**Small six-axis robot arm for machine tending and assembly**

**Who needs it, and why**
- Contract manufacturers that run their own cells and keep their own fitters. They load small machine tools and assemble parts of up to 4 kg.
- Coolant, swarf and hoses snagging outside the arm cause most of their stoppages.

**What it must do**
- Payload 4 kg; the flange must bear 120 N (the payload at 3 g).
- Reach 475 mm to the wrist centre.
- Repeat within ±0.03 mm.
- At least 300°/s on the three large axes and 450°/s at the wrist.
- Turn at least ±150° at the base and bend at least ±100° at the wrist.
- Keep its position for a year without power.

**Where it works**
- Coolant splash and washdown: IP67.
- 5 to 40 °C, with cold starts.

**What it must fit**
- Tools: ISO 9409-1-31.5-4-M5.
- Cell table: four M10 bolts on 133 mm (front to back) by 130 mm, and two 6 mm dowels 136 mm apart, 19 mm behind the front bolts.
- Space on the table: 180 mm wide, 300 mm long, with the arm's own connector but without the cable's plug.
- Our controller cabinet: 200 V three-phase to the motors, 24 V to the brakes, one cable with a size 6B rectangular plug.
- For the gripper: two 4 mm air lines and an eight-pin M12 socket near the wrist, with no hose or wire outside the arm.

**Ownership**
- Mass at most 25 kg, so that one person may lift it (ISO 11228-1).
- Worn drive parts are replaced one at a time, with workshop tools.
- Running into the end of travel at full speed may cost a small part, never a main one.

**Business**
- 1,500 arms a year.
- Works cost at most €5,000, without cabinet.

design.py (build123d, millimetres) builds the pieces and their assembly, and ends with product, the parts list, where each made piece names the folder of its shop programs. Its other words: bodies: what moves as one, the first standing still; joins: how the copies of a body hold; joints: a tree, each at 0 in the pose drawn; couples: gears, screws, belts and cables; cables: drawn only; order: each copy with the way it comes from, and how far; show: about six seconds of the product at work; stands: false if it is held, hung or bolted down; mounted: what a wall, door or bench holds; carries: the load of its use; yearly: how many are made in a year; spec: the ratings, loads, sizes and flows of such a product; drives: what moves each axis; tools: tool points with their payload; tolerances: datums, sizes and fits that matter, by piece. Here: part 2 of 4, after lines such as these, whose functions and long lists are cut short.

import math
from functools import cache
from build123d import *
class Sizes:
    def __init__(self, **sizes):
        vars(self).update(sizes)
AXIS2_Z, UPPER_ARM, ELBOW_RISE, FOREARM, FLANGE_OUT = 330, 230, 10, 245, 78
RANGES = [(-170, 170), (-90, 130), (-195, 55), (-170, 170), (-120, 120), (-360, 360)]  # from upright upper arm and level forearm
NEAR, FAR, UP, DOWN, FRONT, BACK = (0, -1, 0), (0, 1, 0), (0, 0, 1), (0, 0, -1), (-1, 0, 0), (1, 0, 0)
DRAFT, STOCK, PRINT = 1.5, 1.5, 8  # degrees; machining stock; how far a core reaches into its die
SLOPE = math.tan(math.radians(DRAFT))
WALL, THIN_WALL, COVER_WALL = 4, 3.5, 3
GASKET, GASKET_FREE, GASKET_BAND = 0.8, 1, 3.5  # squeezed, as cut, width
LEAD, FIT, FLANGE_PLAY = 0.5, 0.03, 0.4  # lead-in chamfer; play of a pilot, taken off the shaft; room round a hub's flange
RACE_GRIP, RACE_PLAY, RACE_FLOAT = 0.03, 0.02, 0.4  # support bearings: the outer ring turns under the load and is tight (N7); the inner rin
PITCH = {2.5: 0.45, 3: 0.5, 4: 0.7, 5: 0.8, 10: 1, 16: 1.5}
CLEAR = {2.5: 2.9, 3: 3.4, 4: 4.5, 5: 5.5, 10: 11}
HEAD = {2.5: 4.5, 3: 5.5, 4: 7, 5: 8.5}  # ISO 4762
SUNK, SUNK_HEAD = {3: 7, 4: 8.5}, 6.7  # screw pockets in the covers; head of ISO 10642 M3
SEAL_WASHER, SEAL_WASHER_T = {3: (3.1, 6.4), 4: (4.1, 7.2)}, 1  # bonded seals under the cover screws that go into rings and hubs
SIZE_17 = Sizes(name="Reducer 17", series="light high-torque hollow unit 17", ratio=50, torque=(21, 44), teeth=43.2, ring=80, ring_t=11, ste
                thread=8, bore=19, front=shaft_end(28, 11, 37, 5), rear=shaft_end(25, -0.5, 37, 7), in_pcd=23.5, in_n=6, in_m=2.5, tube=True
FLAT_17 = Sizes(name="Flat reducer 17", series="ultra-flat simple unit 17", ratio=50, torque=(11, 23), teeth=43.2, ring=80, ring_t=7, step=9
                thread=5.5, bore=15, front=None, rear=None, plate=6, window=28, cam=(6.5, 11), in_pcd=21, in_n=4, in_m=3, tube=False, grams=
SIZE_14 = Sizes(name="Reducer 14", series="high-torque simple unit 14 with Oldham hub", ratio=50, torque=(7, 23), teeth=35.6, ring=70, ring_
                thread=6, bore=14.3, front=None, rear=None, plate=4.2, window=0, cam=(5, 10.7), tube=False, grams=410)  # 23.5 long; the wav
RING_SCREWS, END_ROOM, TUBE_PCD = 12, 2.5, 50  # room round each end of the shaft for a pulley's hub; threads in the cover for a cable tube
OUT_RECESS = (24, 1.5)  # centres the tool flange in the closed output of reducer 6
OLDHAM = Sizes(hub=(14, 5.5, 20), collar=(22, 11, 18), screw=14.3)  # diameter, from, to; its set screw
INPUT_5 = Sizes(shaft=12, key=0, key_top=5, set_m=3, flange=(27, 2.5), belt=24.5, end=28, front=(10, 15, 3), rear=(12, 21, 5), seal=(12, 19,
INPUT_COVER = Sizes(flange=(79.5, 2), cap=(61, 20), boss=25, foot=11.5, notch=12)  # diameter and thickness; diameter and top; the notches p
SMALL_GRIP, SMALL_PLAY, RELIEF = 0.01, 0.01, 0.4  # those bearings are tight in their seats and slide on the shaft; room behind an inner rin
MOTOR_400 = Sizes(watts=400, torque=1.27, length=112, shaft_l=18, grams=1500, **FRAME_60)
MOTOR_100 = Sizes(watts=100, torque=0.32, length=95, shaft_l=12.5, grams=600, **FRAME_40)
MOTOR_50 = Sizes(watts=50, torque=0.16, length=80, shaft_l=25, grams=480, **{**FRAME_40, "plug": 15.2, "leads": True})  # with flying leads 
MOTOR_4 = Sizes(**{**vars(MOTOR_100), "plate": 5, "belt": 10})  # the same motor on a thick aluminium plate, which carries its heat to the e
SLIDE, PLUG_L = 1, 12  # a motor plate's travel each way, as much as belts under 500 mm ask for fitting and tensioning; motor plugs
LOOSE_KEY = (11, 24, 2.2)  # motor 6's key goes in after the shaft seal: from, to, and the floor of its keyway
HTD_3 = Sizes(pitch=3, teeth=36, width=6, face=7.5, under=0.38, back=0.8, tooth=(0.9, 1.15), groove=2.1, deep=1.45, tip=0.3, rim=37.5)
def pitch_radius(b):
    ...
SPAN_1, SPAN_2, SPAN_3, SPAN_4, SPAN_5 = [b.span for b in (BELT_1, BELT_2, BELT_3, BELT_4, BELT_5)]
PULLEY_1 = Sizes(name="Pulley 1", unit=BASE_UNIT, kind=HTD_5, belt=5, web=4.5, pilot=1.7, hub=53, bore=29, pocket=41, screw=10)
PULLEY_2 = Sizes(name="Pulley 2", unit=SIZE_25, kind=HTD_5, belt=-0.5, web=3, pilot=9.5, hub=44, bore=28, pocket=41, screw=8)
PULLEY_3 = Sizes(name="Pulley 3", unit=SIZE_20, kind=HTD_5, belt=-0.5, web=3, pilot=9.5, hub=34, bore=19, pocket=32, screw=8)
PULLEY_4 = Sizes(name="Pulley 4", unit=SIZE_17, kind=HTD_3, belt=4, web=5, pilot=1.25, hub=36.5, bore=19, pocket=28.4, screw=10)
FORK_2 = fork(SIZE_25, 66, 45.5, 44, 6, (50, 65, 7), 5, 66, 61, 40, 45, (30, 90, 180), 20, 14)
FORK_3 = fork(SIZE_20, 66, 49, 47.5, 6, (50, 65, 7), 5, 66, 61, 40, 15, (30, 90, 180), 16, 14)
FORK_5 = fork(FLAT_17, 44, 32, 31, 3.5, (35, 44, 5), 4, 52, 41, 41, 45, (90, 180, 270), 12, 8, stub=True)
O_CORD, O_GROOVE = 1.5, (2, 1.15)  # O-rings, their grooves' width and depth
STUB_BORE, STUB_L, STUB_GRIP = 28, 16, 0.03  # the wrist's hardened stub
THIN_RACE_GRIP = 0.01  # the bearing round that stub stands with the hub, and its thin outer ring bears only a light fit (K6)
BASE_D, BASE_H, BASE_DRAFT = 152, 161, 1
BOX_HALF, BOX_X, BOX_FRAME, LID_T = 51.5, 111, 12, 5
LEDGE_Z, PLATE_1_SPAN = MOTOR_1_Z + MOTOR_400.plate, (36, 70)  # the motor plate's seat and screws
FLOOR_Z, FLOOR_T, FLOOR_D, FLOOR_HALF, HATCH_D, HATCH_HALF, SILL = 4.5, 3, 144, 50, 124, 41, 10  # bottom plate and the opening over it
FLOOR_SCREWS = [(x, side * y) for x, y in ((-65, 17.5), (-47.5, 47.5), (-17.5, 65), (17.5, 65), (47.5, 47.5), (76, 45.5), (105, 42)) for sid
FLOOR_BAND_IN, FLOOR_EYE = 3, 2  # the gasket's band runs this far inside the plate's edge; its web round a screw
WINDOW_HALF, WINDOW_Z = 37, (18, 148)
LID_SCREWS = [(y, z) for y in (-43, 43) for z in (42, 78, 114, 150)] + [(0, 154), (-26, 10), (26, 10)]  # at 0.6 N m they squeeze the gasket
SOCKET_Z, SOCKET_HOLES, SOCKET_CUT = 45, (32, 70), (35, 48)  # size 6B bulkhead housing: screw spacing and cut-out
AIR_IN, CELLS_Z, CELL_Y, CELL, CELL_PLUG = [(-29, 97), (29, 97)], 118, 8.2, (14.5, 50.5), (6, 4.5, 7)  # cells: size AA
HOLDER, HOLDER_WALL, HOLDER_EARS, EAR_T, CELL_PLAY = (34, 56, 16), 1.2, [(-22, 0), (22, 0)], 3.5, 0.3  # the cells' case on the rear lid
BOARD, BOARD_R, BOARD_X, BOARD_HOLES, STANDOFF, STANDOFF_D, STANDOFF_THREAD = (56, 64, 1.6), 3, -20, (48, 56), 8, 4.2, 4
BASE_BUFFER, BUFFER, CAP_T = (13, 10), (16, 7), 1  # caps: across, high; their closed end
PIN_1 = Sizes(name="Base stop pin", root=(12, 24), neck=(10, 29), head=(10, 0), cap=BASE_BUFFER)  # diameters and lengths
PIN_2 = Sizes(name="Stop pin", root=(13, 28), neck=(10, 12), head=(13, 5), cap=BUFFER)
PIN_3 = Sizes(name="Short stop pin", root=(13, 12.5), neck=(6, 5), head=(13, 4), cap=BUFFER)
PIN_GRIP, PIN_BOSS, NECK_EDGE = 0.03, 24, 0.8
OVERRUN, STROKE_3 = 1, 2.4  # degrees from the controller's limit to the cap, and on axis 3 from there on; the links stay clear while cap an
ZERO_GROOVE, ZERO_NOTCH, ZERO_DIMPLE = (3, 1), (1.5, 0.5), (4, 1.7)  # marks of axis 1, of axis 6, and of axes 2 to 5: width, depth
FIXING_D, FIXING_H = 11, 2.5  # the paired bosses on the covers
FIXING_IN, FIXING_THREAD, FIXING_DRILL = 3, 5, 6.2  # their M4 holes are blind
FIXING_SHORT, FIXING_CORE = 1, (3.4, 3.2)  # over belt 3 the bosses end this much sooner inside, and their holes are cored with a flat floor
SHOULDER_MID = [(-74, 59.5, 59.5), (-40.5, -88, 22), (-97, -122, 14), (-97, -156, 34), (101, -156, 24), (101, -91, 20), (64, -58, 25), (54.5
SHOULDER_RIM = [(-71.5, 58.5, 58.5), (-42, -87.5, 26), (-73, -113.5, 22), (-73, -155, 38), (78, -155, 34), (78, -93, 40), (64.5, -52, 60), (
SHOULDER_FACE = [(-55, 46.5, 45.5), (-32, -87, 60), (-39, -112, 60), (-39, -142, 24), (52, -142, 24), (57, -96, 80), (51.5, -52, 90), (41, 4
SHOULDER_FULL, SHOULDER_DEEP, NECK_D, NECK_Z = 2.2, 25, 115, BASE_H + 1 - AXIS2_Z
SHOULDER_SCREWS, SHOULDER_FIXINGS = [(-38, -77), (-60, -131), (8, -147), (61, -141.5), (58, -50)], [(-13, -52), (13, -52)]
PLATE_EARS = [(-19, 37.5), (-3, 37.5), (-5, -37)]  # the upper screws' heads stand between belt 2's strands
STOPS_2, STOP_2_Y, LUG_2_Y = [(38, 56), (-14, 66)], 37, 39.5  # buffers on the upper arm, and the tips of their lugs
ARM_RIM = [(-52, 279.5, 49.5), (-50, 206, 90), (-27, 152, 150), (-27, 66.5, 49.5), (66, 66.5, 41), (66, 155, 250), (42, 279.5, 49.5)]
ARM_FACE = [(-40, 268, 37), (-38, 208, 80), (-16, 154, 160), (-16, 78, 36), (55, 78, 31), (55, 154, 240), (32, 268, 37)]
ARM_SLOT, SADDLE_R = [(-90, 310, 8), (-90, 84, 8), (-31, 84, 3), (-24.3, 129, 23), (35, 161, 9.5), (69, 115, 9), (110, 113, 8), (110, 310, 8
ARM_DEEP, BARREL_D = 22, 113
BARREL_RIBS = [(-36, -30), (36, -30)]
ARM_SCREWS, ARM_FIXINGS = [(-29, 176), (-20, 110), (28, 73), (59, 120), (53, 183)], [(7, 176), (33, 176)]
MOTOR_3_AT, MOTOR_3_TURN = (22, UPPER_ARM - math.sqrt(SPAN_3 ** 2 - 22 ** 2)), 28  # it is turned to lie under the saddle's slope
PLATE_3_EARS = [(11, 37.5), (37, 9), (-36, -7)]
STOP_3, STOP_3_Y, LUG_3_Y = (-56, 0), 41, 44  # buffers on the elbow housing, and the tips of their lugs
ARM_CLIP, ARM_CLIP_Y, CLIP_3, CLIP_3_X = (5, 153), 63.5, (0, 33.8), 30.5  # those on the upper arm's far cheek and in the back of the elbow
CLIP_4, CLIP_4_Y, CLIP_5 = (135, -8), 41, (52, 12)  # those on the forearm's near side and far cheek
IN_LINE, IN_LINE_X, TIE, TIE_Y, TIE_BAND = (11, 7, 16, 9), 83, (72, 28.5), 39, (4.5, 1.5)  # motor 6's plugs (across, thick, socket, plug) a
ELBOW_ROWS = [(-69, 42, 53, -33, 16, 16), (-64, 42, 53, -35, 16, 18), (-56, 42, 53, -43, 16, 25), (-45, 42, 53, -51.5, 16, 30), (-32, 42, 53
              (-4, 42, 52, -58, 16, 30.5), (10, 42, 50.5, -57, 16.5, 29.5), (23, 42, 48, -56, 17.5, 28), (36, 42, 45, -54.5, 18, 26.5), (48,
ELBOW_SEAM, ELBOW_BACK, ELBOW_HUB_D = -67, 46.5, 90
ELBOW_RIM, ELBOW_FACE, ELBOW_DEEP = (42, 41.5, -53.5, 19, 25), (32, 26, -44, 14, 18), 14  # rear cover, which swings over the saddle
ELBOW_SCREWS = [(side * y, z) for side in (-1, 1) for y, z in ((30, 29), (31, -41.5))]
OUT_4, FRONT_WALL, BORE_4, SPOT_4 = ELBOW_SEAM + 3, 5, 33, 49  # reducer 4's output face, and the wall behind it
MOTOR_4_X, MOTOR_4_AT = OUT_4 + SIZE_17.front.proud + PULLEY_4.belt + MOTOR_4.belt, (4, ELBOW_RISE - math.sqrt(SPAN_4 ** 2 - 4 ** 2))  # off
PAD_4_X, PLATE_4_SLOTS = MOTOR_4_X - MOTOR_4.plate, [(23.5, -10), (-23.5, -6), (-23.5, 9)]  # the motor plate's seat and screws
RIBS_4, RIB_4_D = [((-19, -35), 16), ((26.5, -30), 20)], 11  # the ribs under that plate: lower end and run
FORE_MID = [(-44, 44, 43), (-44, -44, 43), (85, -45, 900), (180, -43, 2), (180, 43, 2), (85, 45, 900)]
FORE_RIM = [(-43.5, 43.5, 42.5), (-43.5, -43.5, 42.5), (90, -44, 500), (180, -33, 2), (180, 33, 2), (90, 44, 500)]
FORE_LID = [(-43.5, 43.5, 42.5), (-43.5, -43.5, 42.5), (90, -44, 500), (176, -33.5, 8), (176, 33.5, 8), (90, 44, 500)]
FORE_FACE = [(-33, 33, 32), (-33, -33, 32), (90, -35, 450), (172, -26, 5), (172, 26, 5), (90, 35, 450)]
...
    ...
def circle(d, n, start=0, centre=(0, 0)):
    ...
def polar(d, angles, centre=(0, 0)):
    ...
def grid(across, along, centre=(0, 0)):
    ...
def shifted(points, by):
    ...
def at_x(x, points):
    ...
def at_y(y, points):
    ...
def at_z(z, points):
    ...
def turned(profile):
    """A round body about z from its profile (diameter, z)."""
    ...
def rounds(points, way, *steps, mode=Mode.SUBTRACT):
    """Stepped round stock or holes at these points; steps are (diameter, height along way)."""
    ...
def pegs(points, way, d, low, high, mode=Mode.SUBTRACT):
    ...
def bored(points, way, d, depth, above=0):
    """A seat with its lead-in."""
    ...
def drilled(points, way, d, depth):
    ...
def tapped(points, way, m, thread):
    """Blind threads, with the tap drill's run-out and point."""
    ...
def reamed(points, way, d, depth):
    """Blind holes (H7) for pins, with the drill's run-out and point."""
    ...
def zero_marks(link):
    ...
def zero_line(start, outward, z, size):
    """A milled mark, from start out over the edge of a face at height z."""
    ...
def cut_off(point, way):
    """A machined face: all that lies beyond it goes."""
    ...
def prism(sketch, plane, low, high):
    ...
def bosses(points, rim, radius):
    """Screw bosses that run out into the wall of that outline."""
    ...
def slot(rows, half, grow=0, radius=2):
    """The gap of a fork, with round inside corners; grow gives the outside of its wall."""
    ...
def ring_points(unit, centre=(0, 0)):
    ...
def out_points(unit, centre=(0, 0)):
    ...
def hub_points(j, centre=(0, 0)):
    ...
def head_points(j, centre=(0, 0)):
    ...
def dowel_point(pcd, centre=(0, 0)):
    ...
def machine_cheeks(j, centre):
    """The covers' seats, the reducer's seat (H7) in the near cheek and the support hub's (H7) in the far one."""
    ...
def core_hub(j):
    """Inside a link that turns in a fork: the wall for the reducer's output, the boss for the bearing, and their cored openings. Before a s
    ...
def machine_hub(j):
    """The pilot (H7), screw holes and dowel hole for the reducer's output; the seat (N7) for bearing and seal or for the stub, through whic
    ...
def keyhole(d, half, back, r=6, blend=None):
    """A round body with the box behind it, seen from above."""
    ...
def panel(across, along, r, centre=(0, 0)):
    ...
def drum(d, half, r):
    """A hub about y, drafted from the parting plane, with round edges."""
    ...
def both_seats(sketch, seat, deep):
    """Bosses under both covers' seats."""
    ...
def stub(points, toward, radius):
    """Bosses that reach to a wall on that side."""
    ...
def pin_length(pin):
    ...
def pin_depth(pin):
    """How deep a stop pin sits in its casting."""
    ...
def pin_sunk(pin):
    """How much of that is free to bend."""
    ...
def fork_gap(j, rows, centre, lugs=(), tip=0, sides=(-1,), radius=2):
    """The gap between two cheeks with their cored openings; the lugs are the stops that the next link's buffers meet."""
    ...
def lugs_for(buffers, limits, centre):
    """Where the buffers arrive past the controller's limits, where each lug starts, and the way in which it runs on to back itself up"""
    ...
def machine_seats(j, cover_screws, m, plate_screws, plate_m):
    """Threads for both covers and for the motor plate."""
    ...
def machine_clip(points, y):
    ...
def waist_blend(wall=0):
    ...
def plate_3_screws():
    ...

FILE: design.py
@cache
def upper_arm_skin():
    with BuildPart() as skin:
        add(both_sides(waist()))
        add(drum(BARREL_D, FORK_2.half, 3))
        add(waist_blend())
        rounds(at_y(-STOP_2_Y, STOPS_2), NEAR, (PIN_BOSS - 4, 1), (PIN_BOSS - 2, -pin_sunk(PIN_2) - 3), mode=Mode.ADD)
    return skin.part


def tail_reliefs(grow):
    """The cheeks' edges are eased for the forearm covers' sloping tails: where these lie once the stops of axis 3 have yielded, and all round axis 4 with the arm folded back"""
    ends = [(FORE_END - FOREARM + grow, FORE_TAIL - 0.6, TAIL_SWEEP[0]), (FORE_CREASE - FOREARM, FORE_DEEP, TAIL_SWEEP[1])]
    tail = Solid.make_loft([outline([(y, z, TAIL_ROOM[1] + grow) for y, z in grid(2 * (FORK_5.seat + GASKET + deep + grow), TAIL_ROOM[0] + 2 * grow)], Plane.YZ.offset(x)) for x, deep, _ in ends])
    (x0, _, d0), (x1, _, d1) = ends
    cone = Solid.make_cone(d0 / 2 + grow, d1 / 2 + grow, x0 - x1, Plane((x0, 0, 0), z_dir=FRONT))
    at = lambda angle: Pos(0, 0, UPPER_ARM) * Rot(0, -angle, 0) * Pos(0, 0, ELBOW_RISE)
    return [at(RANGES[2][0]) * cone, *[at(limit + math.copysign(OVERRUN + STROKE_3, limit)) * tail for limit in RANGES[2]]]


@cache
def upper_arm_room():
    j = FORK_3
    with BuildPart() as room:
        add(both_sides(waist(WALL)))
        add(drum(BARREL_D - 2 * WALL, FORK_2.half - WALL, 3))
        add(waist_blend(WALL))
        add([slot(ARM_SLOT, j.gap, WALL, SADDLE_R), *tail_reliefs(WALL)], mode=Mode.SUBTRACT)
        pegs([(0, 0, UPPER_ARM)], FAR, j.unit.ring + 2 * WALL + 6, -j.seat - STOCK, j.seat + STOCK)
        add(both_seats(bosses(ARM_SCREWS, ARM_RIM, 4), j.seat, 14), mode=Mode.SUBTRACT)
        top, *sides = plate_3_screws()
        pegs(at_y(0, [top]), NEAR, 9, j.gap - 3, j.seat + STOCK)
        add(prism(bosses(sides, ARM_RIM, 4), Plane.XZ, j.seat - 14, j.seat + STOCK), mode=Mode.SUBTRACT)
        pegs(at_y(0, [ARM_CLIP]), FAR, 11, j.gap + 2, ARM_CLIP_Y + 1)
        deep = pin_depth(PIN_2)  # the stop pins' bosses taper as the bending in them dies away
        rounds(at_y(-STOP_2_Y, STOPS_2), NEAR, (PIN_BOSS, 0), (PIN_BOSS, -pin_sunk(PIN_2) - WALL), (PIN_2.root[0] + 6, -deep - 2), (8, -deep - 7.5))
        pegs(at_y(0, BARREL_RIBS), FAR, 15, -FORK_2.half, FORK_2.half)
        core_hub(FORK_2)
    return room.part


@cache
def upper_arm_gap():
    return fork_gap(FORK_3, ARM_SLOT, (0, UPPER_ARM), lugs_for([STOP_3] * 2, RANGES[2], (0, UPPER_ARM)), LUG_3_Y, (-1, 1), SADDLE_R) + tail_reliefs(0.7)


def make_upper_arm():
    with BuildPart() as arm:
        add(upper_arm_skin())
        add([upper_arm_room(), upper_arm_gap()], mode=Mode.SUBTRACT)
        machine_cheeks(FORK_3, (0, UPPER_ARM))
        machine_seats(FORK_3, ARM_SCREWS, 3, plate_3_screws(), 4)
        machine_clip([ARM_CLIP], ARM_CLIP_Y)
        machine_hub(FORK_2)
        # The stop pins: spot faces, room for their necks to bend, and their seats (H7)
        pegs(at_y(-STOP_2_Y, STOPS_2), NEAR, BUFFER[0] + 2, 0, 30)
        drilled(at_y(-STOP_2_Y, STOPS_2), NEAR, BUFFER[0], pin_sunk(PIN_2))
        reamed(at_y(-STOP_2_Y, STOPS_2), NEAR, PIN_2.root[0], pin_depth(PIN_2))
        zero_marks("upper arm")
    return arm.part


def plate_4_screws():
    return shifted(flipped(PLATE_4_SLOTS), MOTOR_4_AT)


def ribs_4(grow=0):
    return Sketch() + [stub([start], (0, run), RIB_4_D / 2 + grow) for start, run in RIBS_4]


@cache
def elbow_skin():
    with BuildPart() as skin:
        add(lofted(along_x(ELBOW_ROWS), Plane.YZ))
        add(drum(ELBOW_HUB_D, FORK_3.half, 2))
    return skin.part


@cache
def elbow_room():
    j, axis = FORK_3, [(0, ELBOW_RISE)]
    x, *rim = ELBOW_ROWS[-1]
    with BuildPart() as room:
        add(lofted(hollowed(along_x(ELBOW_ROWS[:-1] + [(x + 1, *rim)]), THIN_WALL), Plane.YZ))
        cut_off((OUT_4 + FRONT_WALL + 1, 0, 0), FRONT)
        add(prism(bosses(ELBOW_SCREWS, cross_section(*ELBOW_RIM), 4), Plane.YZ, ELBOW_BACK - 12, x), mode=Mode.SUBTRACT)
        add(prism(ribs_4(), Plane.YZ, OUT_4, PAD_4_X + 1), mode=Mode.SUBTRACT)
        add(prism(stub([CLIP_3], (0, 20), 4.5), Plane.YZ, CLIP_3_X - 12, CLIP_3_X), mode=Mode.SUBTRACT)  # for the harness clip; pulley 4 passes under it, and two screws beside it
        for side, way in ((-1, NEAR), (1, FAR)):
            pegs(at_y(side * STOP_3_Y, [STOP_3]), way, PIN_BOSS - 4, -pin_depth(PIN_3) - 2.5, 0)
        rounds(at_x(OUT_4, axis), FRONT, (BORE_4 - 2 * STOCK, 6), (BORE_4 - 2 * STOCK, -FRONT_WALL - 3), mode=Mode.ADD)
        core_hub(j)
        add(Rot(90, 0, 0) * sleeve(j.unit.out + 10, j.opening - 1.4, j.screw_y - 2, j.screw_y + 1))  # lets motor 4 pass
    return room.part


def make_elbow():
    axis = (0, ELBOW_RISE)
    with BuildPart() as elbow:
        add(elbow_skin())
        add(elbow_room(), mode=Mode.SUBTRACT)
        machine_hub(FORK_3)
        for side, way in ((-1, NEAR), (1, FAR)):  # the stop pins' spot faces and flat-bottomed seats (H7)
            pegs(at_y(side * STOP_3_Y, [STOP_3]), way, BUFFER[0] + 2, 0, 5)
            drilled(at_y(side * STOP_3_Y, [STOP_3]), way, PIN_3.root[0], pin_depth(PIN_3))
        # Front: the pilot (H7), screw holes, screws' seat and dowel hole for the output of reducer 4
        cut_off((ELBOW_SEAM, 0, 0), FRONT)
        bored(at_x(ELBOW_SEAM, [axis]), FRONT, SIZE_17.out, OUT_4 - ELBOW_SEAM)
        drilled(at_x(OUT_4, [axis]), FRONT, BORE_4, FRONT_WALL)
        pegs(at_x(OUT_4 + FRONT_WALL, [axis]), BACK, SPOT_4, 0, PAD_4_X - OUT_4 - FRONT_WALL)
        drilled(at_x(OUT_4, out_points(SIZE_17, axis)), FRONT, CLEAR[3], FRONT_WALL)
        drilled(at_x(OUT_4, flipped(dowel_point(SIZE_17.out_pcd, axis))), FRONT, 3, FRONT_WALL)  # reamed
        # Back: the cover's seat, and through it the motor plate's ribs and the clip's thread
        cut_off((ELBOW_BACK, 0, 0), BACK)
        tapped(at_x(ELBOW_BACK, ELBOW_SCREWS), BACK, 3, 6.5)
        add(prism(ribs_4(0.5), Plane.YZ, PAD_4_X, PAD_4_X + 2), mode=Mode.SUBTRACT)
        tapped(at_x(PAD_4_X, plate_4_screws()), BACK, 3, 6)
        tapped(at_x(CLIP_3_X, [CLIP_3]), BACK, 4, 6.5)
        zero_marks("elbow")
    return elbow.part


@cache
def forearm_skin():
    return both_sides(flank(FORE_MID, FORE_RIM, FORK_5.seat, FORE_FULL))


@cache
def forearm_room():
    j = FORK_5
    with BuildPart() as room:
        add(both_sides(hollowed(flank(FORE_MID, FORE_RIM, j.seat, FORE_FULL, STOCK + 3), THIN_WALL)))
        add(prism(Face(outline(FORE_ROOM)), Plane.XZ, -60, 60), mode=Mode.INTERSECT)
        pegs(at_y(0, FORE_RIBS), FAR, 14, -j.gap - 4, j.gap + 4)  # tie the cheeks together
        add(both_seats(bosses(FORE_SCREWS, FORE_RIM, 4), j.seat, 12), mode=Mode.SUBTRACT)
        for side in (-1, 1):
            add(prism(stub([p for p in grid(*PLATE_5_SPAN, (SPAN_5, 0)) if p[1] * side > 0], (0, side * 18), 4), Plane.XZ, j.seat - 11, j.seat + STOCK), mode=Mode.SUBTRACT)
        add(prism(stub([CLIP_4], Vector(FORE_SCREWS[2]) - Vector(CLIP_4), 4.5), Plane.XZ, CLIP_4_Y - 8, CLIP_4_Y + 1), mode=Mode.SUBTRACT)  # arm for the harness clip
        pegs(at_y(0, [TIE]), FAR, 9, j.gap, TIE_Y + 1)
        add(prism(panel(24, 56, 6, (USER_X, 0)), Plane.XY, USER_Z - USER_T, USER_Z + 5), mode=Mode.SUBTRACT)
        pegs([(USER_X, 0, USER_Z)], UP, SOCKET_M - 2 * STOCK - 1, -USER_T - 1, PRINT, mode=Mode.ADD)
        rounds([(RING_4_X, 0, 0)], BACK, (SIZE_17.ring - 2 * STOCK, FORE_END - RING_4_X + 5), (SIZE_17.ring - 2 * STOCK, STOCK), (SIZE_17.cover - 2, STOCK), (SIZE_17.cover - 2, -RING_4_WALL - 1), mode=Mode.ADD)
    return room.part


@cache
def forearm_gap():
    with BuildPart() as gap:
        for side in (-1, 1):  # scoops in which the nose swings
            way = Vector(-1, 0, 0).rotate(Axis.Y, side * NOSE_SWING)
            pegs([(0, 0, 0)], way, NOSE_D + 3, 20, FLANGE_OUT + 5, mode=Mode.ADD)
        pegs([(0, 0, 0)], FAR, 2 * FLARE_X - 2, -50, 50)
        add(fork_gap(FORK_5, FORE_SLOT, (0, 0)))
    return gap.part


def make_forearm():
    with BuildPart() as forearm:
        add(forearm_skin())
        add([forearm_room(), forearm_gap()], mode=Mode.SUBTRACT)
        machine_cheeks(FORK_5, (0, 0))
        machine_seats(FORK_5, FORE_SCREWS, 3, grid(*PLATE_5_SPAN, (SPAN_5, 0)), 3)
        tapped(at_y(FORK_5.seat, [CLIP_5]), FAR, 4, 7)
        pegs(at_y(TIE_Y, [TIE]), FAR, 10, 0, FORK_5.seat - TIE_Y)
        tapped(at_y(TIE_Y, [TIE]), FAR, 3, 6)
        pegs(at_y(-CLIP_4_Y, [CLIP_4]), NEAR, 16, 0, 2)
        drilled(at_y(-CLIP_4_Y, [CLIP_4]), NEAR, 4, 8)  # tapped through
        # Back: the seat (H7), threads and dowel hole for the ring of reducer 4
        cut_off((FORE_END, 0, 0), BACK)
        bored([(FORE_END, 0, 0)], BACK, SIZE_17.ring, FORE_END - RING_4_X)
        drilled([(RING_4_X, 0, 0)], BACK, SIZE_17.cover + 1, RING_4_WALL)
        drilled(at_x(RING_4_X, ring_points(SIZE_17)), BACK, 3, RING_4_WALL)  # tapped through
        drilled(at_x(RING_4_X, flipped(dowel_point(SIZE_17.pcd))), BACK, 3, RING_4_WALL)  # reamed
        # Top: spot faces and threads for the user socket and the air ports
        for points, m in (([(USER_X, 0)], SOCKET_M), (AIR_OUT, PORT_M)):
            pegs(at_z(USER_Z, points), UP, m + 4.5, 0, 5)
            drilled(at_z(USER_Z, points), UP, m, USER_T)
        zero_marks("forearm")
    return forearm.part


@cache
def wrist_skin():
    with BuildPart() as skin:
        add(lofted(along_x(WRIST_ROWS), Plane.YZ))
        for side in (-1, 1):  # draft on the back
            cut_off((WRIST_ROWS[-1][0], 0, 0), (1, side * SLOPE, 0))
        pegs([(0, 0, 0)], FRONT, SIZE_14.ring, FLARE_X, WRIST_FACE + STOCK, mode=Mode.ADD)
    return skin.part


@cache
def wrist_room():
    with BuildPart() as room:
        add(lofted(hollowed(along_x(WRIST_ROWS), THIN_WALL), Plane.YZ))
        cut_off((WRIST_WALL - WRIST_FACE, 0, 0), FRONT)
        cut_off((WRIST_ROWS[-1][0] - THIN_WALL, 0, 0), BACK)
        add(prism(stub([(0, 0)], (-WRIST_FACE, 0), WRIST_PAD), Plane.XZ, FORK_5.screw_y - 1, FORK_5.half), mode=Mode.SUBTRACT)  # joins the output's wall to the front wall
        pegs([(0, 0, 0)], FRONT, WRIST_MOUTH, 30, WRIST_FACE + STOCK + PRINT, mode=Mode.ADD)
        core_hub(FORK_5)
        pegs([(0, 0, 0)], NEAR, *WRIST_FLOOR, FORK_5.half)
    return room.part


def make_wrist():
    with BuildPart() as wrist:
        add(wrist_skin())
        add(wrist_room(), mode=Mode.SUBTRACT)
        machine_hub(FORK_5)
        _, race, wide = INPUT_5.front  # the seat of the input shaft's front bearing
        bored([(0, -FORK_5.out_y, 0)], NEAR, race - SMALL_GRIP, wide)
        drilled([(0, -FORK_5.out_y, 0)], NEAR, race - 2, wide + RELIEF)
        # Front: the seat (H7) for the motor adapter, and the threads and dowel hole that hold axis 6
        cut_off((-WRIST_FACE, 0, 0), FRONT)
        bored([(-WRIST_FACE, 0, 0)], FRONT, ADAPTER_D, ADAPTER_IN + 1)
        tapped(at_x(-WRIST_FACE, polar(SIZE_14.pcd, NOSE_ANGLES)), FRONT, 3, 7)
        reamed(at_x(-WRIST_FACE, polar(SIZE_14.pcd, [NOSE_PIN])), FRONT, 3, NOSE_PIN_DEEP)
        zero_marks("wrist")
    return wrist.part


# ---- Covers, pressure die cast, with z outward from the gasket
def cover_sizes(rim, onward, face, deep, screws, sealed, m, floor, fixings=(), tail=False):
    """The sealed screws go into a ring or hub, where the gasket has little land round them; their pockets are deeper by a sealing washer."""
    floors = [floor] * len(screws) + [floor - SEAL_WASHER_T] * len(sealed)
    return Sizes(rim=rim, onward=onward, face=face, deep=deep, screws=screws + sealed, sealed=sealed, m=m, floor=floor, floors=floors, fixings=fixings, short=0, tail=tail)

SHOULDER_COVER = cover_sizes(SHOULDER_RIM, inset(mix(SHOULDER_MID, SHOULDER_RIM, 1 + SHOULDER_FULL * SHOULDER_DEEP / FORK_2.seat), 1), SHOULDER_FACE, SHOULDER_DEEP, SHOULDER_SCREWS, head_points(FORK_2), 4, 8, SHOULDER_FIXINGS)
ARM_COVER = cover_sizes(ARM_RIM, inset(ARM_RIM, 1), ARM_FACE, ARM_DEEP, ARM_SCREWS, head_points(FORK_3, (0, UPPER_ARM)), 3, 10, ARM_FIXINGS)
ARM_BELT_COVER = Sizes(**{**vars(ARM_COVER), "short": FIXING_SHORT})
ELBOW_COVER = cover_sizes(cross_section(*ELBOW_RIM), inset(cross_section(*ELBOW_RIM), 1), cross_section(*ELBOW_FACE), ELBOW_DEEP, ELBOW_SCREWS, [], 3, 6)
FORE_COVER = cover_sizes(FORE_LID, inset(FORE_LID, 1.5), FORE_FACE, FORE_DEEP, FORE_SCREWS, head_points(FORK_5), 3, 6, tail=True)


def slope_tail(c, wall=0):
    if c.tail:
        cut_off((FORE_CREASE, 0, c.deep - wall), (c.deep - FORE_TAIL, 0, FORE_LID[3][0] - FORE_CREASE))


@cache
def cover_skin(c):
    with BuildPart() as skin:
        add(lofted(crown(c.rim, c.onward, c.face, c.deep), Plane.XY))
        slope_tail(c)
    return skin.part


@cache
def cover_room(c):
    with BuildPart() as room:
        add(lofted(crown(inset(c.rim, COVER_WALL), inset(c.onward, COVER_WALL), inset(c.face, 1), c.deep - COVER_WALL, 2), Plane.XY))
        slope_tail(c, COVER_WALL)
        for p in c.screws:
            extrude(Plane.XY.offset(-3) * bosses([p], c.rim, SUNK[c.m] / 2 + 1.8), c.deep + 3, taper=-DRAFT, mode=Mode.SUBTRACT)
        if c.fixings:
            rounds(at_z(c.deep - COVER_WALL, c.fixings), DOWN, (9, FIXING_IN - c.short), (11, -1))
    return room.part


@cache
def cover_casting(c):
    with BuildPart() as casting:
        add(cover_skin(c))
        add(cover_room(c), mode=Mode.SUBTRACT)
        for p, floor in zip(c.screws, c.floors):  # pockets for the screws' heads, open to the outside
            extrude(Plane.XY.offset(floor) * bosses([p], c.rim, SUNK[c.m] / 2), c.deep, taper=-DRAFT, mode=Mode.SUBTRACT)
        if c.fixings:
            rounds(at_z(c.deep, c.fixings), UP, (FIXING_D - 1, FIXING_H), (FIXING_D + 1, -FIXING_H), mode=Mode.ADD)
        if c.short:
            rounds(at_z(c.deep + FIXING_H, c.fixings), UP, (FIXING_CORE[0], 0), (FIXING_CORE[1], -FIXING_DRILL))
    return casting.part


def cover(c, far=False):
    with BuildPart() as lid:
        add(cover_casting(c))
        cut_off((0, 0, 0), DOWN)
        drilled(at_z(c.floor, c.screws), UP, CLEAR[c.m], c.floor)
        if c.fixings:
            core, deep = 4 - PITCH[4], FIXING_DRILL - c.short  # blind threads for the user's fittings
            rounds(at_z(c.deep + FIXING_H, c.fixings), UP, (4, 0), (4, -FIXING_THREAD), (core, -FIXING_THREAD), (core, -deep), (0, -deep - 0.3 * core))
        if far:
            mirror(about=Plane.YZ, mode=Mode.REPLACE)
    return lid.part


def make_shoulder_belt_cover():
    return cover(SHOULDER_COVER)


def make_shoulder_cable_cover():
    return cover(SHOULDER_COVER, far=True)


def make_arm_belt_cover():
    return cover(ARM_BELT_COVER)


def make_arm_cable_cover():
    return cover(ARM_COVER, far=True)


def make_elbow_cover():
    return cover(ELBOW_COVER)


@cache
def make_forearm_cover():
    return cover(FORE_COVER)


# ---- Gaskets, as cut
def band(outer, inner, pads, holes, m):
    with BuildPart() as gasket:
        with BuildSketch():
            add(pads)
            add(outer, mode=Mode.INTERSECT)
            add(outer - inner)
            with Locations(*holes):
                Circle(CLEAR[m] / 2, mode=Mode.SUBTRACT)
        extrude(amount=GASKET_FREE)
    return gasket.part


def cover_gasket(c):
    wide = [TAIL_BAND if c.tail and x > FORE_CREASE else GASKET_BAND for x, _, _ in c.rim]
    return band(Face(outline(inset(c.rim, 0.2))), Face(outline(inset(c.rim, wide))), bosses(c.screws, c.rim, CLEAR[c.m] / 2 + 3.1), c.screws, c.m)


@cache
def make_shoulder_gasket():
    return cover_gasket(SHOULDER_COVER)


@cache
def make_arm_gasket():
    return cover_gasket(ARM_COVER)


def make_elbow_gasket():
    return cover_gasket(ELBOW_COVER)


@cache
def make_forearm_gasket():
    return cover_gasket(FORE_COVER)


def floor_plan():
    return keyhole(FLOOR_D, FLOOR_HALF, BOX_X - 0.5, 8)


def lid_plan():
    low, high = FLOOR_Z + 0.5, BASE_H - 1
    half = lambda z: BOX_HALF - 0.5 - z * math.tan(math.radians(BASE_DRAFT))
    return Face(outline([(-half(low), low, 3), (half(low), low, 3), (half(high), high, 3), (-half(high), high, 3)]))


def make_floor_gasket():
    """A narrow band along the line of the screws, which they can squeeze, with an eye round each of them."""
    with BuildPart() as gasket:
        with BuildSketch():
            offset(floor_plan(), -FLOOR_BAND_IN)
            offset(floor_plan(), -FLOOR_BAND_IN - GASKET_BAND, mode=Mode.SUBTRACT)
            with Locations(*FLOOR_SCREWS):
                Circle(CLEAR[3] / 2 + FLOOR_EYE)
                Circle(CLEAR[3] / 2, mode=Mode.SUBTRACT)
        extrude(amount=GASKET_FREE)
    return gasket.part


def make_lid_gasket():
    """A narrow band round the window, which the screws can squeeze, with a pad under each of them."""
    high, middle, pad = WINDOW_Z[1] - WINDOW_Z[0], (0, sum(WINDOW_Z) / 2), CLEAR[4] / 2 + 2
    edge = [(y, z, 6 + GASKET_BAND) for y, z in grid(2 * (WINDOW_HALF + GASKET_BAND), high + 2 * GASKET_BAND, middle)]
    with BuildPart() as gasket:
        with BuildSketch():
            add(Face(outline(edge)))
            add(bosses(LID_SCREWS, inset(edge, GASKET_BAND), pad))
            add(panel(2 * WINDOW_HALF, high, 6, middle), mode=Mode.SUBTRACT)
            with Locations(*LID_SCREWS):
                Circle(CLEAR[4] / 2, mode=Mode.SUBTRACT)
        extrude(amount=GASKET_FREE)
    return gasket.part


# ---- Plates
def make_bottom_plate():
    with BuildPart() as plate:
        extrude(floor_plan(), FLOOR_T)
        rounds(at_z(0, FLOOR_SCREWS), DOWN, (SUNK_HEAD, 0), (CLEAR[3], (CLEAR[3] - SUNK_HEAD) / 2), (CLEAR[3], -FLOOR_T))
        drilled(at_z(FLOOR_T, grid(*BOARD_HOLES, (BOARD_X, 0))), UP, STANDOFF_D, FLOOR_T)
    return plate.part


def lid_threads():
    return {4: grid(*SOCKET_HOLES, (0, SOCKET_Z)) + shifted(HOLDER_EARS, (0, CELLS_Z)), PORT_M: AIR_IN}


def make_rear_lid():
    with BuildPart() as lid:
        with BuildSketch():
            add(lid_plan())
            add(panel(*SOCKET_CUT, 3, (0, SOCKET_Z)), mode=Mode.SUBTRACT)
        extrude(amount=LID_T)
        drilled(at_z(LID_T, LID_SCREWS), UP, CLEAR[4], LID_T)
        for m, points in lid_threads().items():
            drilled(at_z(LID_T, points), UP, m, LID_T)  # tapped through
    return lid.part


# Motor plates: outline, screws in slots, the slots' width, and the way in which they slide to tension the belt. All
PLATE_1 = Sizes(motor=MOTOR_400, rim=[(x, y, 4) for x, y in grid(62, 80)], slots=grid(*PLATE_1_SPAN), slot=CLEAR[4], way=0)
PLATE_2 = Sizes(motor=MOTOR_400, slots=PLATE_EARS, slot=CLEAR[4], way=90,
                rim=[(-24.5, -30, 2), (-9.5, -30, 1), (-9.5, -39, 0.8), (-0.5, -39, 0.8), (-0.5, -30, 1), (24.5, -30, 2), (30, -24.5, 2), (30, 24.5, 2), (24.5, 30, 2), (2.5, 30, 2),
                     (2.5, 44, 4), (-24.5, 44, 4), (-24.5, 30, 2), (-30, 24.5, 2), (-30, -24.5, 2)])
PLATE_3 = Sizes(motor=MOTOR_400, slots=PLATE_3_EARS, slot=CLEAR[4], way=90 + math.degrees(math.asin(MOTOR_3_AT[0] / SPAN_3)) - MOTOR_3_TURN,
                rim=[(-25, -29.5, 2), (25.5, -29.5, 2), (29.5, -25.5, 2), (29.5, 3, 1), (43.5, 3, 4), (43.5, 15, 4), (29.5, 15, 2), (29.5, 25.5, 2), (25, 30, 2), (17, 30, 2), (17, 44, 4), (5, 44, 4), (5, 30, 2),
                     (-24.5, 30, 2), (-30, 24.5, 2), (-30, -1, 2), (-41.5, -1, 4), (-41, -13, 5), (-30, -13, 2), (-30, -24.5, 2)])
PLATE_4 = Sizes(motor=MOTOR_4, slots=PLATE_4_SLOTS, slot=3.6, way=90,
                rim=[(-18, -20, 3), (20, -20, 3), (27.7, -15, 3), (27.7, -5, 2), (24, -4, 2), (24, 12, 3), (18, 20, 3), (-20, 20, 3), (-27.7, 16.5, 3), (-27.7, -8.5, 3)])
PLATE_5 = Sizes(motor=MOTOR_100, rim=[(x, y, 3) for x, y in grid(40, 61)], slots=grid(*PLATE_5_SPAN), slot=CLEAR[3], way=0)


def motor_points(m):
    return circle(m.pcd, 4, 45)


def motor_plate(p):
    with BuildPart() as plate:
        with BuildSketch():
            add(Face(outline(p.rim)))
            Circle(p.motor.pilot / 2 + 0.1, mode=Mode.SUBTRACT)
            with Locations(*p.slots):
                SlotCenterToCenter(2 * SLIDE, p.slot, p.way, mode=Mode.SUBTRACT)
        extrude(amount=p.motor.plate)
        drilled(at_z(p.motor.plate, motor_points(p.motor)), UP, p.motor.m, p.motor.plate)  # tapped through
    return plate.part


def make_motor_plate_1():
    return motor_plate(PLATE_1)


def make_motor_plate_2():
    return motor_plate(PLATE_2)


def make_motor_plate_3():
    return motor_plate(PLATE_3)


def make_motor_plate_4():
    return motor_plate(PLATE_4)


def make_motor_plate_5():
    return motor_plate(PLATE_5)


def make_battery_board():
    with BuildPart() as board:
        extrude(panel(*BOARD[:2], BOARD_R), BOARD[2])
        drilled(at_z(BOARD[2], grid(*BOARD_HOLES)), UP, 3.2, BOARD[2])
    return board.part


# ---- Turned pieces: each has an outside and a bore, as (diameter, z) from the bottom up
def flipped(points):
    return [(-a, b) for a, b in points]


def hub_shape(j):
    """Pilot with O-ring groove, and flange. Before them stand the bearing's seat (g6) and the wear sleeve's land; round a stub, seal and bearing lie in the bore (K6)."""
    wall, top, neck = j.gap - j.ring_y, j.unit.ring_t, j.neck - FIT
    outside = [(neck - 1, wall), (neck, wall + LEAD), (neck, 0), (j.unit.ring, 0), (j.unit.ring, top - LEAD), (j.unit.ring - 1, top)]
    if j.stub:
        seat, shoulder = j.bearing[1] - THIN_RACE_GRIP, wall + j.seal + 0.5 + j.bearing[2]
        bore = [(seat + 1, wall), (seat, wall + LEAD), (seat, shoulder), (j.hub_bore, shoulder), (j.hub_bore, top - LEAD), (j.hub_bore + 1, top)]
    else:
        foot, race, seat = j.foot_y - j.ring_y, j.race_y + RACE_FLOAT - j.ring_y, j.bearing[0] - RACE_PLAY
        outside = [(seat - 1, foot), (seat, foot + LEAD), (seat, race), (j.land - 0.6, race), (j.land, race + 0.3), (j.land, wall), *outside]
        bore = [(j.hub_bore + 2, foot), (j.hub_bore, foot + 1), (j.hub_bore, top - 3), (j.hub_bore + 6, top)]
    return Sizes(outside=outside, bore=bore, groove=(j.neck, -1 - O_GROOVE[0]))


def round_piece(shape):
    add(turned(shape.outside + shape.bore[::-1]))
    if shape.groove:
        d, z = shape.groove
        add(turned([(d + 1, z), (d + 1, z + O_GROOVE[0]), (d - 2 * O_GROOVE[1], z + O_GROOVE[0]), (d - 2 * O_GROOVE[1], z)]), mode=Mode.SUBTRACT)


def support_hub(j):
    with BuildPart() as hub:
        round_piece(hub_shape(j))
        drilled(at_z(j.unit.ring_t, flipped(hub_points(j))), UP, CLEAR[j.unit.m], j.unit.ring_t)
        drilled(at_z(j.unit.ring_t, flipped(head_points(j))), UP, j.unit.m, j.unit.ring_t)  # tapped through, for the cover
        drilled(at_z(j.unit.ring_t, flipped(dowel_point(j.unit.pcd))), UP, j.unit.m, j.unit.ring_t)  # reamed
    return hub.part


def make_support_hub_2():
    return support_hub(FORK_2)


def make_support_hub_3():
    return support_hub(FORK_3)


def make_support_hub_5():
    return support_hub(FORK_5)


def stub_shape(stock=0):
    """A flange that is pressed into the wrist, and the ground track (g6) for lip and bearing."""
    flange, track, t = FORK_5.bearing[1] + STUB_GRIP, FORK_5.bearing[0] - RACE_PLAY, FORK_5.half - FORK_5.foot_y
    outside = [(flange - 1, 0), (flange + stock, LEAD + stock / 2), (flange + stock, t), (track + 2 * LEAD + stock, t), (track + stock, t + LEAD), (track + stock, STUB_L - 1 - stock), (track - 1, STUB_L)]
    return Sizes(outside=outside, bore=[(STUB_BORE + 2, 0), (STUB_BORE, 1), (STUB_BORE, STUB_L - 1), (STUB_BORE + 2, STUB_L)], groove=None)


def make_wrist_stub():
    with BuildPart() as stub_5:
        round_piece(stub_shape())
    return stub_5.part


def pin_shape(pin, stock=0):
    """A ground root that is pressed in, the neck that bends, and the head for the cap."""
    (d, root), (neck, long), head, top, e = pin.root, pin.neck, pin.head[0], pin_length(pin), NECK_EDGE
    d += PIN_GRIP
    outside = [(d - 1, 0), (d + stock, 1 + stock), (d + stock, root), (neck + 2 * e, root), (neck, root + e)]
    if head > neck:
        outside += [(neck, root + long - e), (neck + 2 * e, root + long), (head, root + long)]
    return Sizes(outside=[*outside, (head, top - LEAD), (head - 1, top)], bore=[(0, 0), (0, top)], groove=None)


def stop_pin(pin):
    with BuildPart() as body:
        round_piece(pin_shape(pin))
    return body.part


def make_base_stop_pin():
    return stop_pin(PIN_1)


@cache
def make_stop_pin():
    return stop_pin(PIN_2)


@cache
def make_short_stop_pin():
    return stop_pin(PIN_3)


def input_shaft_shape(stock=0):
    """Ground: the front journal, the cam's pilot, and the track for rear bearing, lip and pulley."""
    i, cam = INPUT_5, FLAT_17.cam[0]
    front, pilot, track = i.front[0] - SMALL_PLAY + stock, FLAT_17.bore - SMALL_PLAY + stock, i.shaft - SMALL_PLAY + stock
    start, flange, shoulder = -i.front[2], cam - i.flange[1], INPUT_COVER.foot - i.float
    outside = [(i.front[0] - 0.6, start), (front, start + 0.3 + stock / 2), (front, 0), (i.shaft, 0), (i.shaft, flange), (i.flange[0], flange), (i.flange[0], cam), (pilot, cam),
               (pilot, shoulder - 0.3 - stock / 2), (FLAT_17.bore - 0.6, shoulder), (track, shoulder), (track, i.end - 1 - stock), (i.shaft - 1, i.end)]
    return Sizes(outside=outside, bore=[(0, start), (0, i.end)], groove=None, flange=flange, flat=i.belt - HTD_3.face / 2 + 1)


def make_input_shaft_5():
    shape = input_shaft_shape()
    with BuildPart() as shaft:
        round_piece(shape)
        drilled(at_z(FLAT_17.cam[0], shaft_points(FLAT_17)), UP, CLEAR[FLAT_17.in_m], INPUT_5.flange[1])
        with Locations((INPUT_5.key_top, 0, shape.flat)):  # flat for the pulley's set screw
            Box(INPUT_5.shaft, INPUT_5.shaft, INPUT_5.end, align=(Align.MIN, Align.CENTER, Align.MIN), mode=Mode.SUBTRACT)
    return shaft.part


def input_cover_shape():
    """A boss that reaches into the flexspline, with the seats of bearing and seal, and a flange that lies on the reducer's ring."""
    c, ring = INPUT_COVER, unit_sizes(FLAT_17).top
    (flange, t), (cap, top), race, seal, shoulder = c.flange, c.cap, INPUT_5.rear[1] - SMALL_GRIP, INPUT_5.seal[1], c.foot + INPUT_5.rear[2]
    outside = [(c.boss - 0.6, c.foot), (c.boss, c.foot + 0.3), (c.boss, ring), (flange, ring), (flange, ring + t), (cap, ring + t), (cap, top - 0.3), (cap - 0.6, top)]
    bore = [(race + 0.6, c.foot), (race, c.foot + 0.3), (race, shoulder), (seal, shoulder), (seal, top - 0.3), (seal + 0.6, top)]
    return Sizes(outside=outside, bore=bore, groove=None, ring=ring, top=top)


def make_input_cover_5():
    shape, u, (flange, t) = input_cover_shape(), FLAT_17, INPUT_COVER.flange
    with BuildPart() as lid:
        round_piece(shape)
        add(sleeve(u.cover + FIT, INPUT_COVER.boss, shape.ring, shape.ring + u.back), mode=Mode.SUBTRACT)  # centres it on the unit's back
        drilled(at_z(shape.ring + t, ring_points(u)), UP, CLEAR[u.m], t)
        for point, outward in zip(head_points(FORK_5), polar(flange, FORK_5.heads)):
            add(prism(stub([point], outward, INPUT_COVER.notch / 2), Plane.XY, shape.ring, shape.top), mode=Mode.SUBTRACT)
    return lid.part


def tip_radius(b):
    return pitch_radius(b) - b.under


def groove_radius(b):
    """To the centre of a groove's round bottom."""
    return tip_radius(b) - b.deep + b.groove / 2


def cut_grooves(b, low, high):
    """Round-bottomed, and rounded at the teeth's tips."""
    with BuildSketch(mode=Mode.PRIVATE) as teeth:
        Circle(tip_radius(b))
        with PolarLocations(groove_radius(b) + 1, b.teeth):
            SlotCenterToCenter(2, b.groove, mode=Mode.SUBTRACT)
        fillet(teeth.vertices().filter_by(lambda v: math.hypot(v.X, v.Y) > tip_radius(b) - 0.01), b.tip)
    with BuildSketch(mode=Mode.PRIVATE) as grooves:
        Circle(tip_radius(b) + 1)
        add(teeth.sketch, mode=Mode.SUBTRACT)
    add(prism(grooves.sketch, Plane.XY, low, high), mode=Mode.SUBTRACT)


def driven_end(unit):
    return unit.front if unit.tube else unit.rear


def pulley_shape(p):
    low, high, tip, shaft = p.belt - p.kind.face / 2, p.belt + p.kind.face / 2, 2 * tip_radius(p.kind), driven_end(p.unit).d
    outside = [(p.hub - 0.6, -p.pilot), (p.hub, 0.3 - p.pilot), (p.hub, low), (tip, low), (tip, high)]
    bore = [(shaft + 0.6, -p.pilot), (shaft + FIT, 0.3 - p.pilot), (shaft + FIT, 0), (p.bore, 0), (p.bore, p.web), (p.pocket, p.web), (p.pocket, high)]
    return Sizes(outside=outside, bore=bore, groove=None, low=low, high=high)


def shaft_points(unit):
    return circle(unit.in_pcd, unit.in_n)


def driven_pulley(p):
    shape = pulley_shape(p)
    with BuildPart() as pulley:
        round_piece(shape)
        cut_grooves(p.kind, shape.low, shape.high)
        drilled(at_z(p.web, shaft_points(p.unit)), UP, CLEAR[p.unit.in_m], p.web)
    return pulley.part


def make_pulley_1():
    return driven_pulley(PULLEY_1)


def make_pulley_2():
    return driven_pulley(PULLEY_2)


def make_pulley_3():
    return driven_pulley(PULLEY_3)


def make_pulley_4():
    return driven_pulley(PULLEY_4)


def tube_shape(tube):
    """Moulded: tube and bore widen toward the flange."""
    (d, bore, length), (flange, t) = tube, TUBE_FLANGE
    wider = 2 * length * math.tan(math.radians(TUBE_DRAFT))
    outside = [(d - 0.6, -length), (d, 0.3 - length), (d + wider, -0.6), (d + wider + 1.2, 0), (flange, 0), (flange, t)]
    inside = [(bore + 1, -length), (bore, LEAD - length), (bore + wider, t - 2), (bore + wider + 4, t)]
    return Sizes(outside=outside, bore=inside, groove=None)


def cable_tube(tube):
    with BuildPart() as sleeve:
        round_piece(tube_shape(tube))
        drilled(at_z(TUBE_FLANGE[1], circle(TUBE_PCD, 4, 45)), UP, CLEAR[3], TUBE_FLANGE[1])
    return sleeve.part


def make_cable_tube_1():
    return cable_tube(TUBE_1)


def make_cable_tube_4():
    return cable_tube(TUBE_4)


def adapter_shape():
    d, top, seat = ADAPTER_D - FIT, ADAPTER_IN + ADAPTER_T, SIZE_14.cover + FIT
    outside = [(d - 1, 0), (d, LEAD), (d, ADAPTER_IN), (SIZE_14.ring, ADAPTER_IN), (SIZE_14.ring, top)]
    pilot, seal, stop = MOTOR_50.pilot + FIT, SEAL_6[1], SEAL_6_Z + SEAL_6[2]
    bore = [(pilot + 1, 0), (pilot, LEAD), (pilot, SEAL_6_Z), (seal + 0.6, SEAL_6_Z), (seal, SEAL_6_Z + 0.3), (seal, stop), (SEAL_6_STOP, stop), (SEAL_6_STOP, ADAPTER_WALL),
            (seat, ADAPTER_WALL), (seat, top - LEAD), (seat + 1, top)]
    return Sizes(outside=outside, bore=bore, groove=(ADAPTER_D, 1.8))


def make_motor_adapter():
    with BuildPart() as adapter:
        round_piece(adapter_shape())
        drilled(at_z(ADAPTER_WALL, motor_points(MOTOR_50)), UP, 3, ADAPTER_WALL)  # tapped through
        drilled(at_z(ADAPTER_IN + ADAPTER_T, polar(SIZE_14.pcd, NOSE_ANGLES)), UP, CLEAR[3], ADAPTER_T)
        drilled(at_z(ADAPTER_IN + ADAPTER_T, flipped(polar(SIZE_14.pcd, [NOSE_PIN]))), UP, 3, ADAPTER_T)  # reamed
    return adapter.part


def nose_shape():
    seat = SIZE_14.ring + 2 * FIT
    outside = [(NOSE_D - 0.6, -NOSE_SKIRT), (NOSE_D, 0.3 - NOSE_SKIRT), (NOSE_D, NOSE_T - 1), (NOSE_D - 2, NOSE_T)]
    bore = [(seat + 1.4, -NOSE_SKIRT), (seat + 1.4, 3 - NOSE_SKIRT), (seat, 4 - NOSE_SKIRT), (seat, 0), (SIZE_14.out + 1, 0), (SIZE_14.out + 1, NOSE_T - LEAD), (SIZE_14.out + 2, NOSE_T)]
    return Sizes(outside=outside, bore=bore, groove=None)


def make_nose_ring():
    with BuildPart() as nose:
        round_piece(nose_shape())
        rounds(at_z(NOSE_T, polar(SIZE_14.pcd, NOSE_ANGLES)), UP, (NOSE_BORE, 0), (NOSE_BORE, -NOSE_SUNK), (CLEAR[3], -NOSE_SUNK), (CLEAR[3], -NOSE_T))
        drilled(at_z(NOSE_T, flipped(polar(SIZE_14.pcd, [NOSE_PIN]))), UP, 3, NOSE_T)  # reamed
        zero_line((TOOL_DISC_D / 2 + 1, 0), (12, 0), NOSE_T, ZERO_NOTCH)
    return nose.part


def flange_shape():
    """Spigot 40 h8 by 6 and bore 20 H7 to ISO 9409-1; the pilot behind centres it in the reducer's output."""
    top, pilot, back = FLANGE_OUT - OUT_6, OUT_RECESS[0] - FIT, 0.2 - OUT_RECESS[1]
    outside = [(pilot - 0.6, back), (pilot, back + 0.3), (pilot, 0), (TOOL_DISC_D, 0), (TOOL_DISC_D, TOOL_DISC - 0.3), (TOOL_DISC_D - 0.6, TOOL_DISC), (TOOL_D - 0.02, TOOL_DISC), (TOOL_D - 0.02, top - LEAD), (TOOL_D - 1.02, top)]
    bore = [(0, back), (0, top - TOOL_BORE_DEEP), (TOOL_BORE, top - TOOL_BORE_DEEP), (TOOL_BORE, top - LEAD), (TOOL_BORE + 1, top)]
    return Sizes(outside=outside, bore=bore, groove=None, top=top)


def make_tool_flange():
    shape = flange_shape()
    with BuildPart() as flange:
        round_piece(shape)
        drilled(at_z(shape.top, circle(TOOL_CIRCLE, 4, 45)), UP, 5, shape.top)  # tapped through
        drilled(at_z(shape.top, polar(TOOL_CIRCLE, [90])), UP, TOOL_PIN, shape.top)
        rounds(at_z(TOOL_DISC, out_points(SIZE_14)), UP, (SUNK_HEAD, 0), (CLEAR[3], (CLEAR[3] - SUNK_HEAD) / 2), (CLEAR[3], -TOOL_DISC))
        drilled(at_z(TOOL_DISC, flipped(dowel_point(SIZE_14.out_pcd))), UP, 3, TOOL_DISC)  # reamed
        zero_line((SIZE_14.out_pcd / 2, 0), (8, 0), TOOL_DISC, ZERO_NOTCH)
    return flange.part


# ---- Bought: strain wave units. z = 0 is the output face
def sleeve(outer, inner, low, high):
    return turned([(inner, low), (outer, low), (outer, high), (inner, high)])


def eased(outer, inner, low, high, edge=0.2):
    """A ring with its edges broken."""
    return turned([(inner, low + edge), (inner + 2 * edge, low), (outer - 2 * edge, low), (outer, low + edge), (outer, high - edge), (outer - 2 * edge, high), (inner + 2 * edge, high), (inner, high - edge)])


def unit_sizes(u):
    """Heights inside a unit: ring's back, whole body, output's inner end, the flexspline's brim and its diameter, the rollers' middle and size, the cam's ends."""
    top, length = u.step + u.ring_t, u.step + u.ring_t + u.back
    inner = top - 3
    if u.front:
        low = max(u.thread, END_ROOM + u.front.wide) + 1
        cam = (low, min(low + 0.16 * u.teeth, length - END_ROOM - u.rear.wide - 1))
    else:
        cam = u.cam
    return Sizes(top=top, length=length, inner=inner, brim=length - u.lid, wall=min(u.out, u.cover - 5), seal=0.25 * (inner - u.step), race=u.step + 0.63 * (inner - u.step), roller=0.32 * (inner - u.step), cam=cam)


def roller_ring(u):
    s, d = unit_sizes(u), u.out + 0.5
    return turned([(d - 2 * s.roller, s.race), (d, s.race - s.roller), (d + 2 * s.roller, s.race), (d, s.race + s.roller)])


def unit_threads(u):
    """Tapped holes of housing, output and input shaft, as (thread, points, from, to)."""
    s = unit_sizes(u)
    housing = [(u.m, head_points(j), s.top, u.step) for j in (FORK_2, FORK_3, FORK_5) if j.unit is u] + [(3, circle(TUBE_PCD, 4, 45), s.length, s.length - 6)] * u.tube
    shaft = []
    if u.front:
        end, way = (-u.front.proud, 1) if u.tube else (s.length + u.rear.proud, -1)
        shaft = [(u.in_m, shaft_points(u), end, end + way * 7)]
    elif u.window:
        shaft = [(u.in_m, shaft_points(u), *u.cam)]
    return Sizes(housing=housing, output=[(u.out_m, out_points(u), 0, u.thread)], shaft=shaft)


def cut_threads(rows):
    for m, points, start, end in rows:
        pegs(at_z(0, points), UP, m, min(start, end), max(start, end))


def make_unit_housing(u):
    s = unit_sizes(u)
    middle = [(u.teeth - 1.2, s.length), (u.teeth - 1.2, s.brim)]
    if u.rear:  # the boss for the rear bearing reaches into the flexspline
        room, foot = s.length - END_ROOM, s.length - END_ROOM - u.rear.wide
        middle = [(u.rear.d + 6, s.length), (u.rear.d + 6, room), (u.rear.race, room), (u.rear.race, foot), (u.teeth - 4, foot), (u.teeth - 4, s.brim)]
    with BuildPart() as housing:
        add(turned([(u.out + 3, u.step), (u.ring - 0.6, u.step), (u.ring - FIT, u.step + 0.3), (u.ring - FIT, s.top - 0.3), (u.ring - 0.6, s.top), (u.cover, s.top), (u.cover, s.length - 0.3), (u.cover - 0.6, s.length), *middle,
                    (s.wall, s.brim), (s.wall, s.top - 2), (u.out + 1, s.top - 2), (u.out + 1, u.step + s.seal), (u.out + 3, u.step + s.seal)]))
        add(roller_ring(u), mode=Mode.SUBTRACT)
        drilled(at_z(s.top, ring_points(u)), UP, CLEAR[u.m], u.ring_t)
        drilled(at_z(s.top, dowel_point(u.pcd)), UP, u.m, u.ring_t)
        cut_threads(unit_threads(u).housing)
    return housing.part


def make_unit_output(u):
    """The inner race of the crossed roller bearing, in one with the circular spline."""
    s = unit_sizes(u)
    if u.front:
        middle = [(u.teeth + 0.2, s.cam[0] - 0.3), (u.front.race, s.cam[0] - 0.3), (u.front.race, END_ROOM), (u.front.d + 6, END_ROOM), (u.front.d + 6, 0)]
    elif u.window:
        middle = [(u.teeth + 0.2, u.plate), (u.window, u.plate), (u.window, 0)]
    else:
        middle = [(u.teeth + 0.2, u.plate), (0, u.plate), (0, OUT_RECESS[1]), OUT_RECESS, (OUT_RECESS[0], 0)]
    with BuildPart() as output:
        add(turned([(u.out - 0.6, 0), (u.out - FIT, 0.3), (u.out - FIT, s.inner), (u.teeth + 0.2, s.inner), *middle]))
        add(roller_ring(u), mode=Mode.SUBTRACT)
        drilled(at_z(0, dowel_point(u.out_pcd)), DOWN, u.out_m, u.thread)
        cut_threads(unit_threads(u).output)
    return output.part


def make_flexspline(u):
    s = unit_sizes(u)
    return turned([(u.teeth, s.cam[0]), (u.teeth, s.brim - 0.6), (s.wall, s.brim - 0.6), (s.wall, s.brim), (u.teeth - 1.2, s.brim), (u.teeth - 1.2, s.cam[0])])


def make_wave_generator(u):
    s = unit_sizes(u)
    with BuildPart() as shaft:
        with BuildSketch(Plane.XY.offset(s.cam[0])):
            Ellipse(u.teeth / 2 - 0.7, u.teeth / 2 - 0.7 - u.teeth / u.ratio)
            Circle(u.bore / 2 + bool(u.front), mode=Mode.SUBTRACT)
        extrude(amount=s.cam[1] - s.cam[0])
        if u.front:
            add([eased(u.front.d, u.bore, -u.front.proud, s.cam[0] + 2), eased(u.rear.d, u.bore, s.cam[0] + 1, s.length + u.rear.proud)])
        cut_threads(unit_threads(u).shaft)
    return shaft.part


def make_oldham_hub():
    """Keyed and set-screwed to the motor's shaft; the cam floats on it. The slider between them is left off"""
    with BuildPart() as hub:
        add([eased(d, MOTOR_50.shaft + FIT, low, high) for d, low, high in (OLDHAM.hub, OLDHAM.collar)])
        add(key(MOTOR_50, 0, 30, 0.1), mode=Mode.SUBTRACT)
        pegs([(0, 0, OLDHAM.screw)], BACK, 3, 0, OLDHAM.collar[0])
    return hub.part


def make_unit_bearing(end):
    return sleeve(end.race, end.d + 0.06, 0, end.wide)


def make_unit_seal(u):
    """As moulded: it presses on the output, and stands proud of the ring's face."""
    wide = unit_sizes(u).seal
    return sleeve(u.out + 3, u.out - 0.55, u.step - 0.18 * wide, u.step + wide)


# ---- Bought: servomotors. z = 0 is the flange, the shaft points to +z and the plugs are on +x
def key(m, low, high, play=0):
    return Solid.make_box(m.key_top + play, m.key, high - low, Plane((0, -m.key / 2, low)))


def motor_plan(m, fluted=True):
    with BuildSketch() as plan:
        Rectangle(m.frame, m.frame)
        Circle(m.corner / 2, mode=Mode.INTERSECT)
        if fluted:
            with PolarLocations(m.pcd / 2 + 3, 4, 45):
                SlotCenterToCenter(6, HEAD[m.m] + 1.5, mode=Mode.SUBTRACT)
    return plan.sketch

def stator_end(m):
    return m.brake + m.encoder - m.length


@cache
def make_stator(m):
    with BuildPart() as stator:
        add([prism(motor_plan(m, False), Plane.XY, -m.flange, 0), prism(motor_plan(m), Plane.XY, stator_end(m), -m.flange)])
        rounds([(0, 0, 0)], UP, (m.pilot - 0.6, m.pilot_h), (m.pilot - FIT, m.pilot_h - 0.3), (m.pilot - FIT, 0), mode=Mode.ADD)
        rounds([(0, 0, 0)], UP, (m.shaft + 0.06, m.pilot_h), (m.shaft + 0.06, -m.flange), (m.frame / 2 + 1, -m.flange), (m.frame / 2 + 1, stator_end(m)))
        drilled(at_z(0, motor_points(m)), UP, CLEAR[m.m], m.flange)
    return stator.part


@cache
def make_rotor(m):
    with BuildPart() as rotor:
        rounds([(0, 0, 0)], UP, (m.shaft - 0.6, m.shaft_l), (m.shaft, m.shaft_l - 0.3), (m.shaft, -m.flange - 0.1), (m.frame / 2, -m.flange - 0.1), (m.frame / 2, stator_end(m) + 0.1), (m.shaft, stator_end(m) + 0.1),
               (m.shaft, 5 - m.length), mode=Mode.ADD)
        if m is MOTOR_50:
            add(make_loose_key(), mode=Mode.SUBTRACT)
        else:
            add(key(m, m.pilot_h + 1.5, m.shaft_l - 1))
    return rotor.part


def make_loose_key():
    low, high, floor = LOOSE_KEY
    return prism(stub([(0, low + MOTOR_50.key / 2)], (0, high - low - MOTOR_50.key), MOTOR_50.key / 2), Plane.YZ, floor, MOTOR_50.key_top)


@cache
def make_brake(m):
    with BuildPart() as brake:
        add(prism(motor_plan(m), Plane.XY, m.encoder - m.length, stator_end(m)))
        pegs([(0, 0, 0)], UP, m.shaft + 0.06, -m.length, 0)
    return brake.part


@cache
def make_encoder(m):
    with BuildPart() as encoder:
        add(prism(motor_plan(m), Plane.XY, -m.length, m.encoder - m.length))
        cut_off((m.frame / 2 - m.step, 0, 0), BACK)
        pegs([(0, 0, 0)], UP, m.shaft + 1, 4 - m.length, 0)
    return encoder.part


def plug_places(m):
    """Power and encoder plug, or the outlets of their leads, by the middles of their feet."""
    return [(m.frame / 2 - m.step, side * m.frame / 8, m.encoder - PLUG_L / 2 - m.length - 0.5) for side in (-1, 1)]


@cache
def make_motor_plug(m):
    with BuildPart() as plug:
        extrude(Plane.YZ * panel(m.frame / 4 - 1, PLUG_L, 1.5), m.plug)
    return plug.part
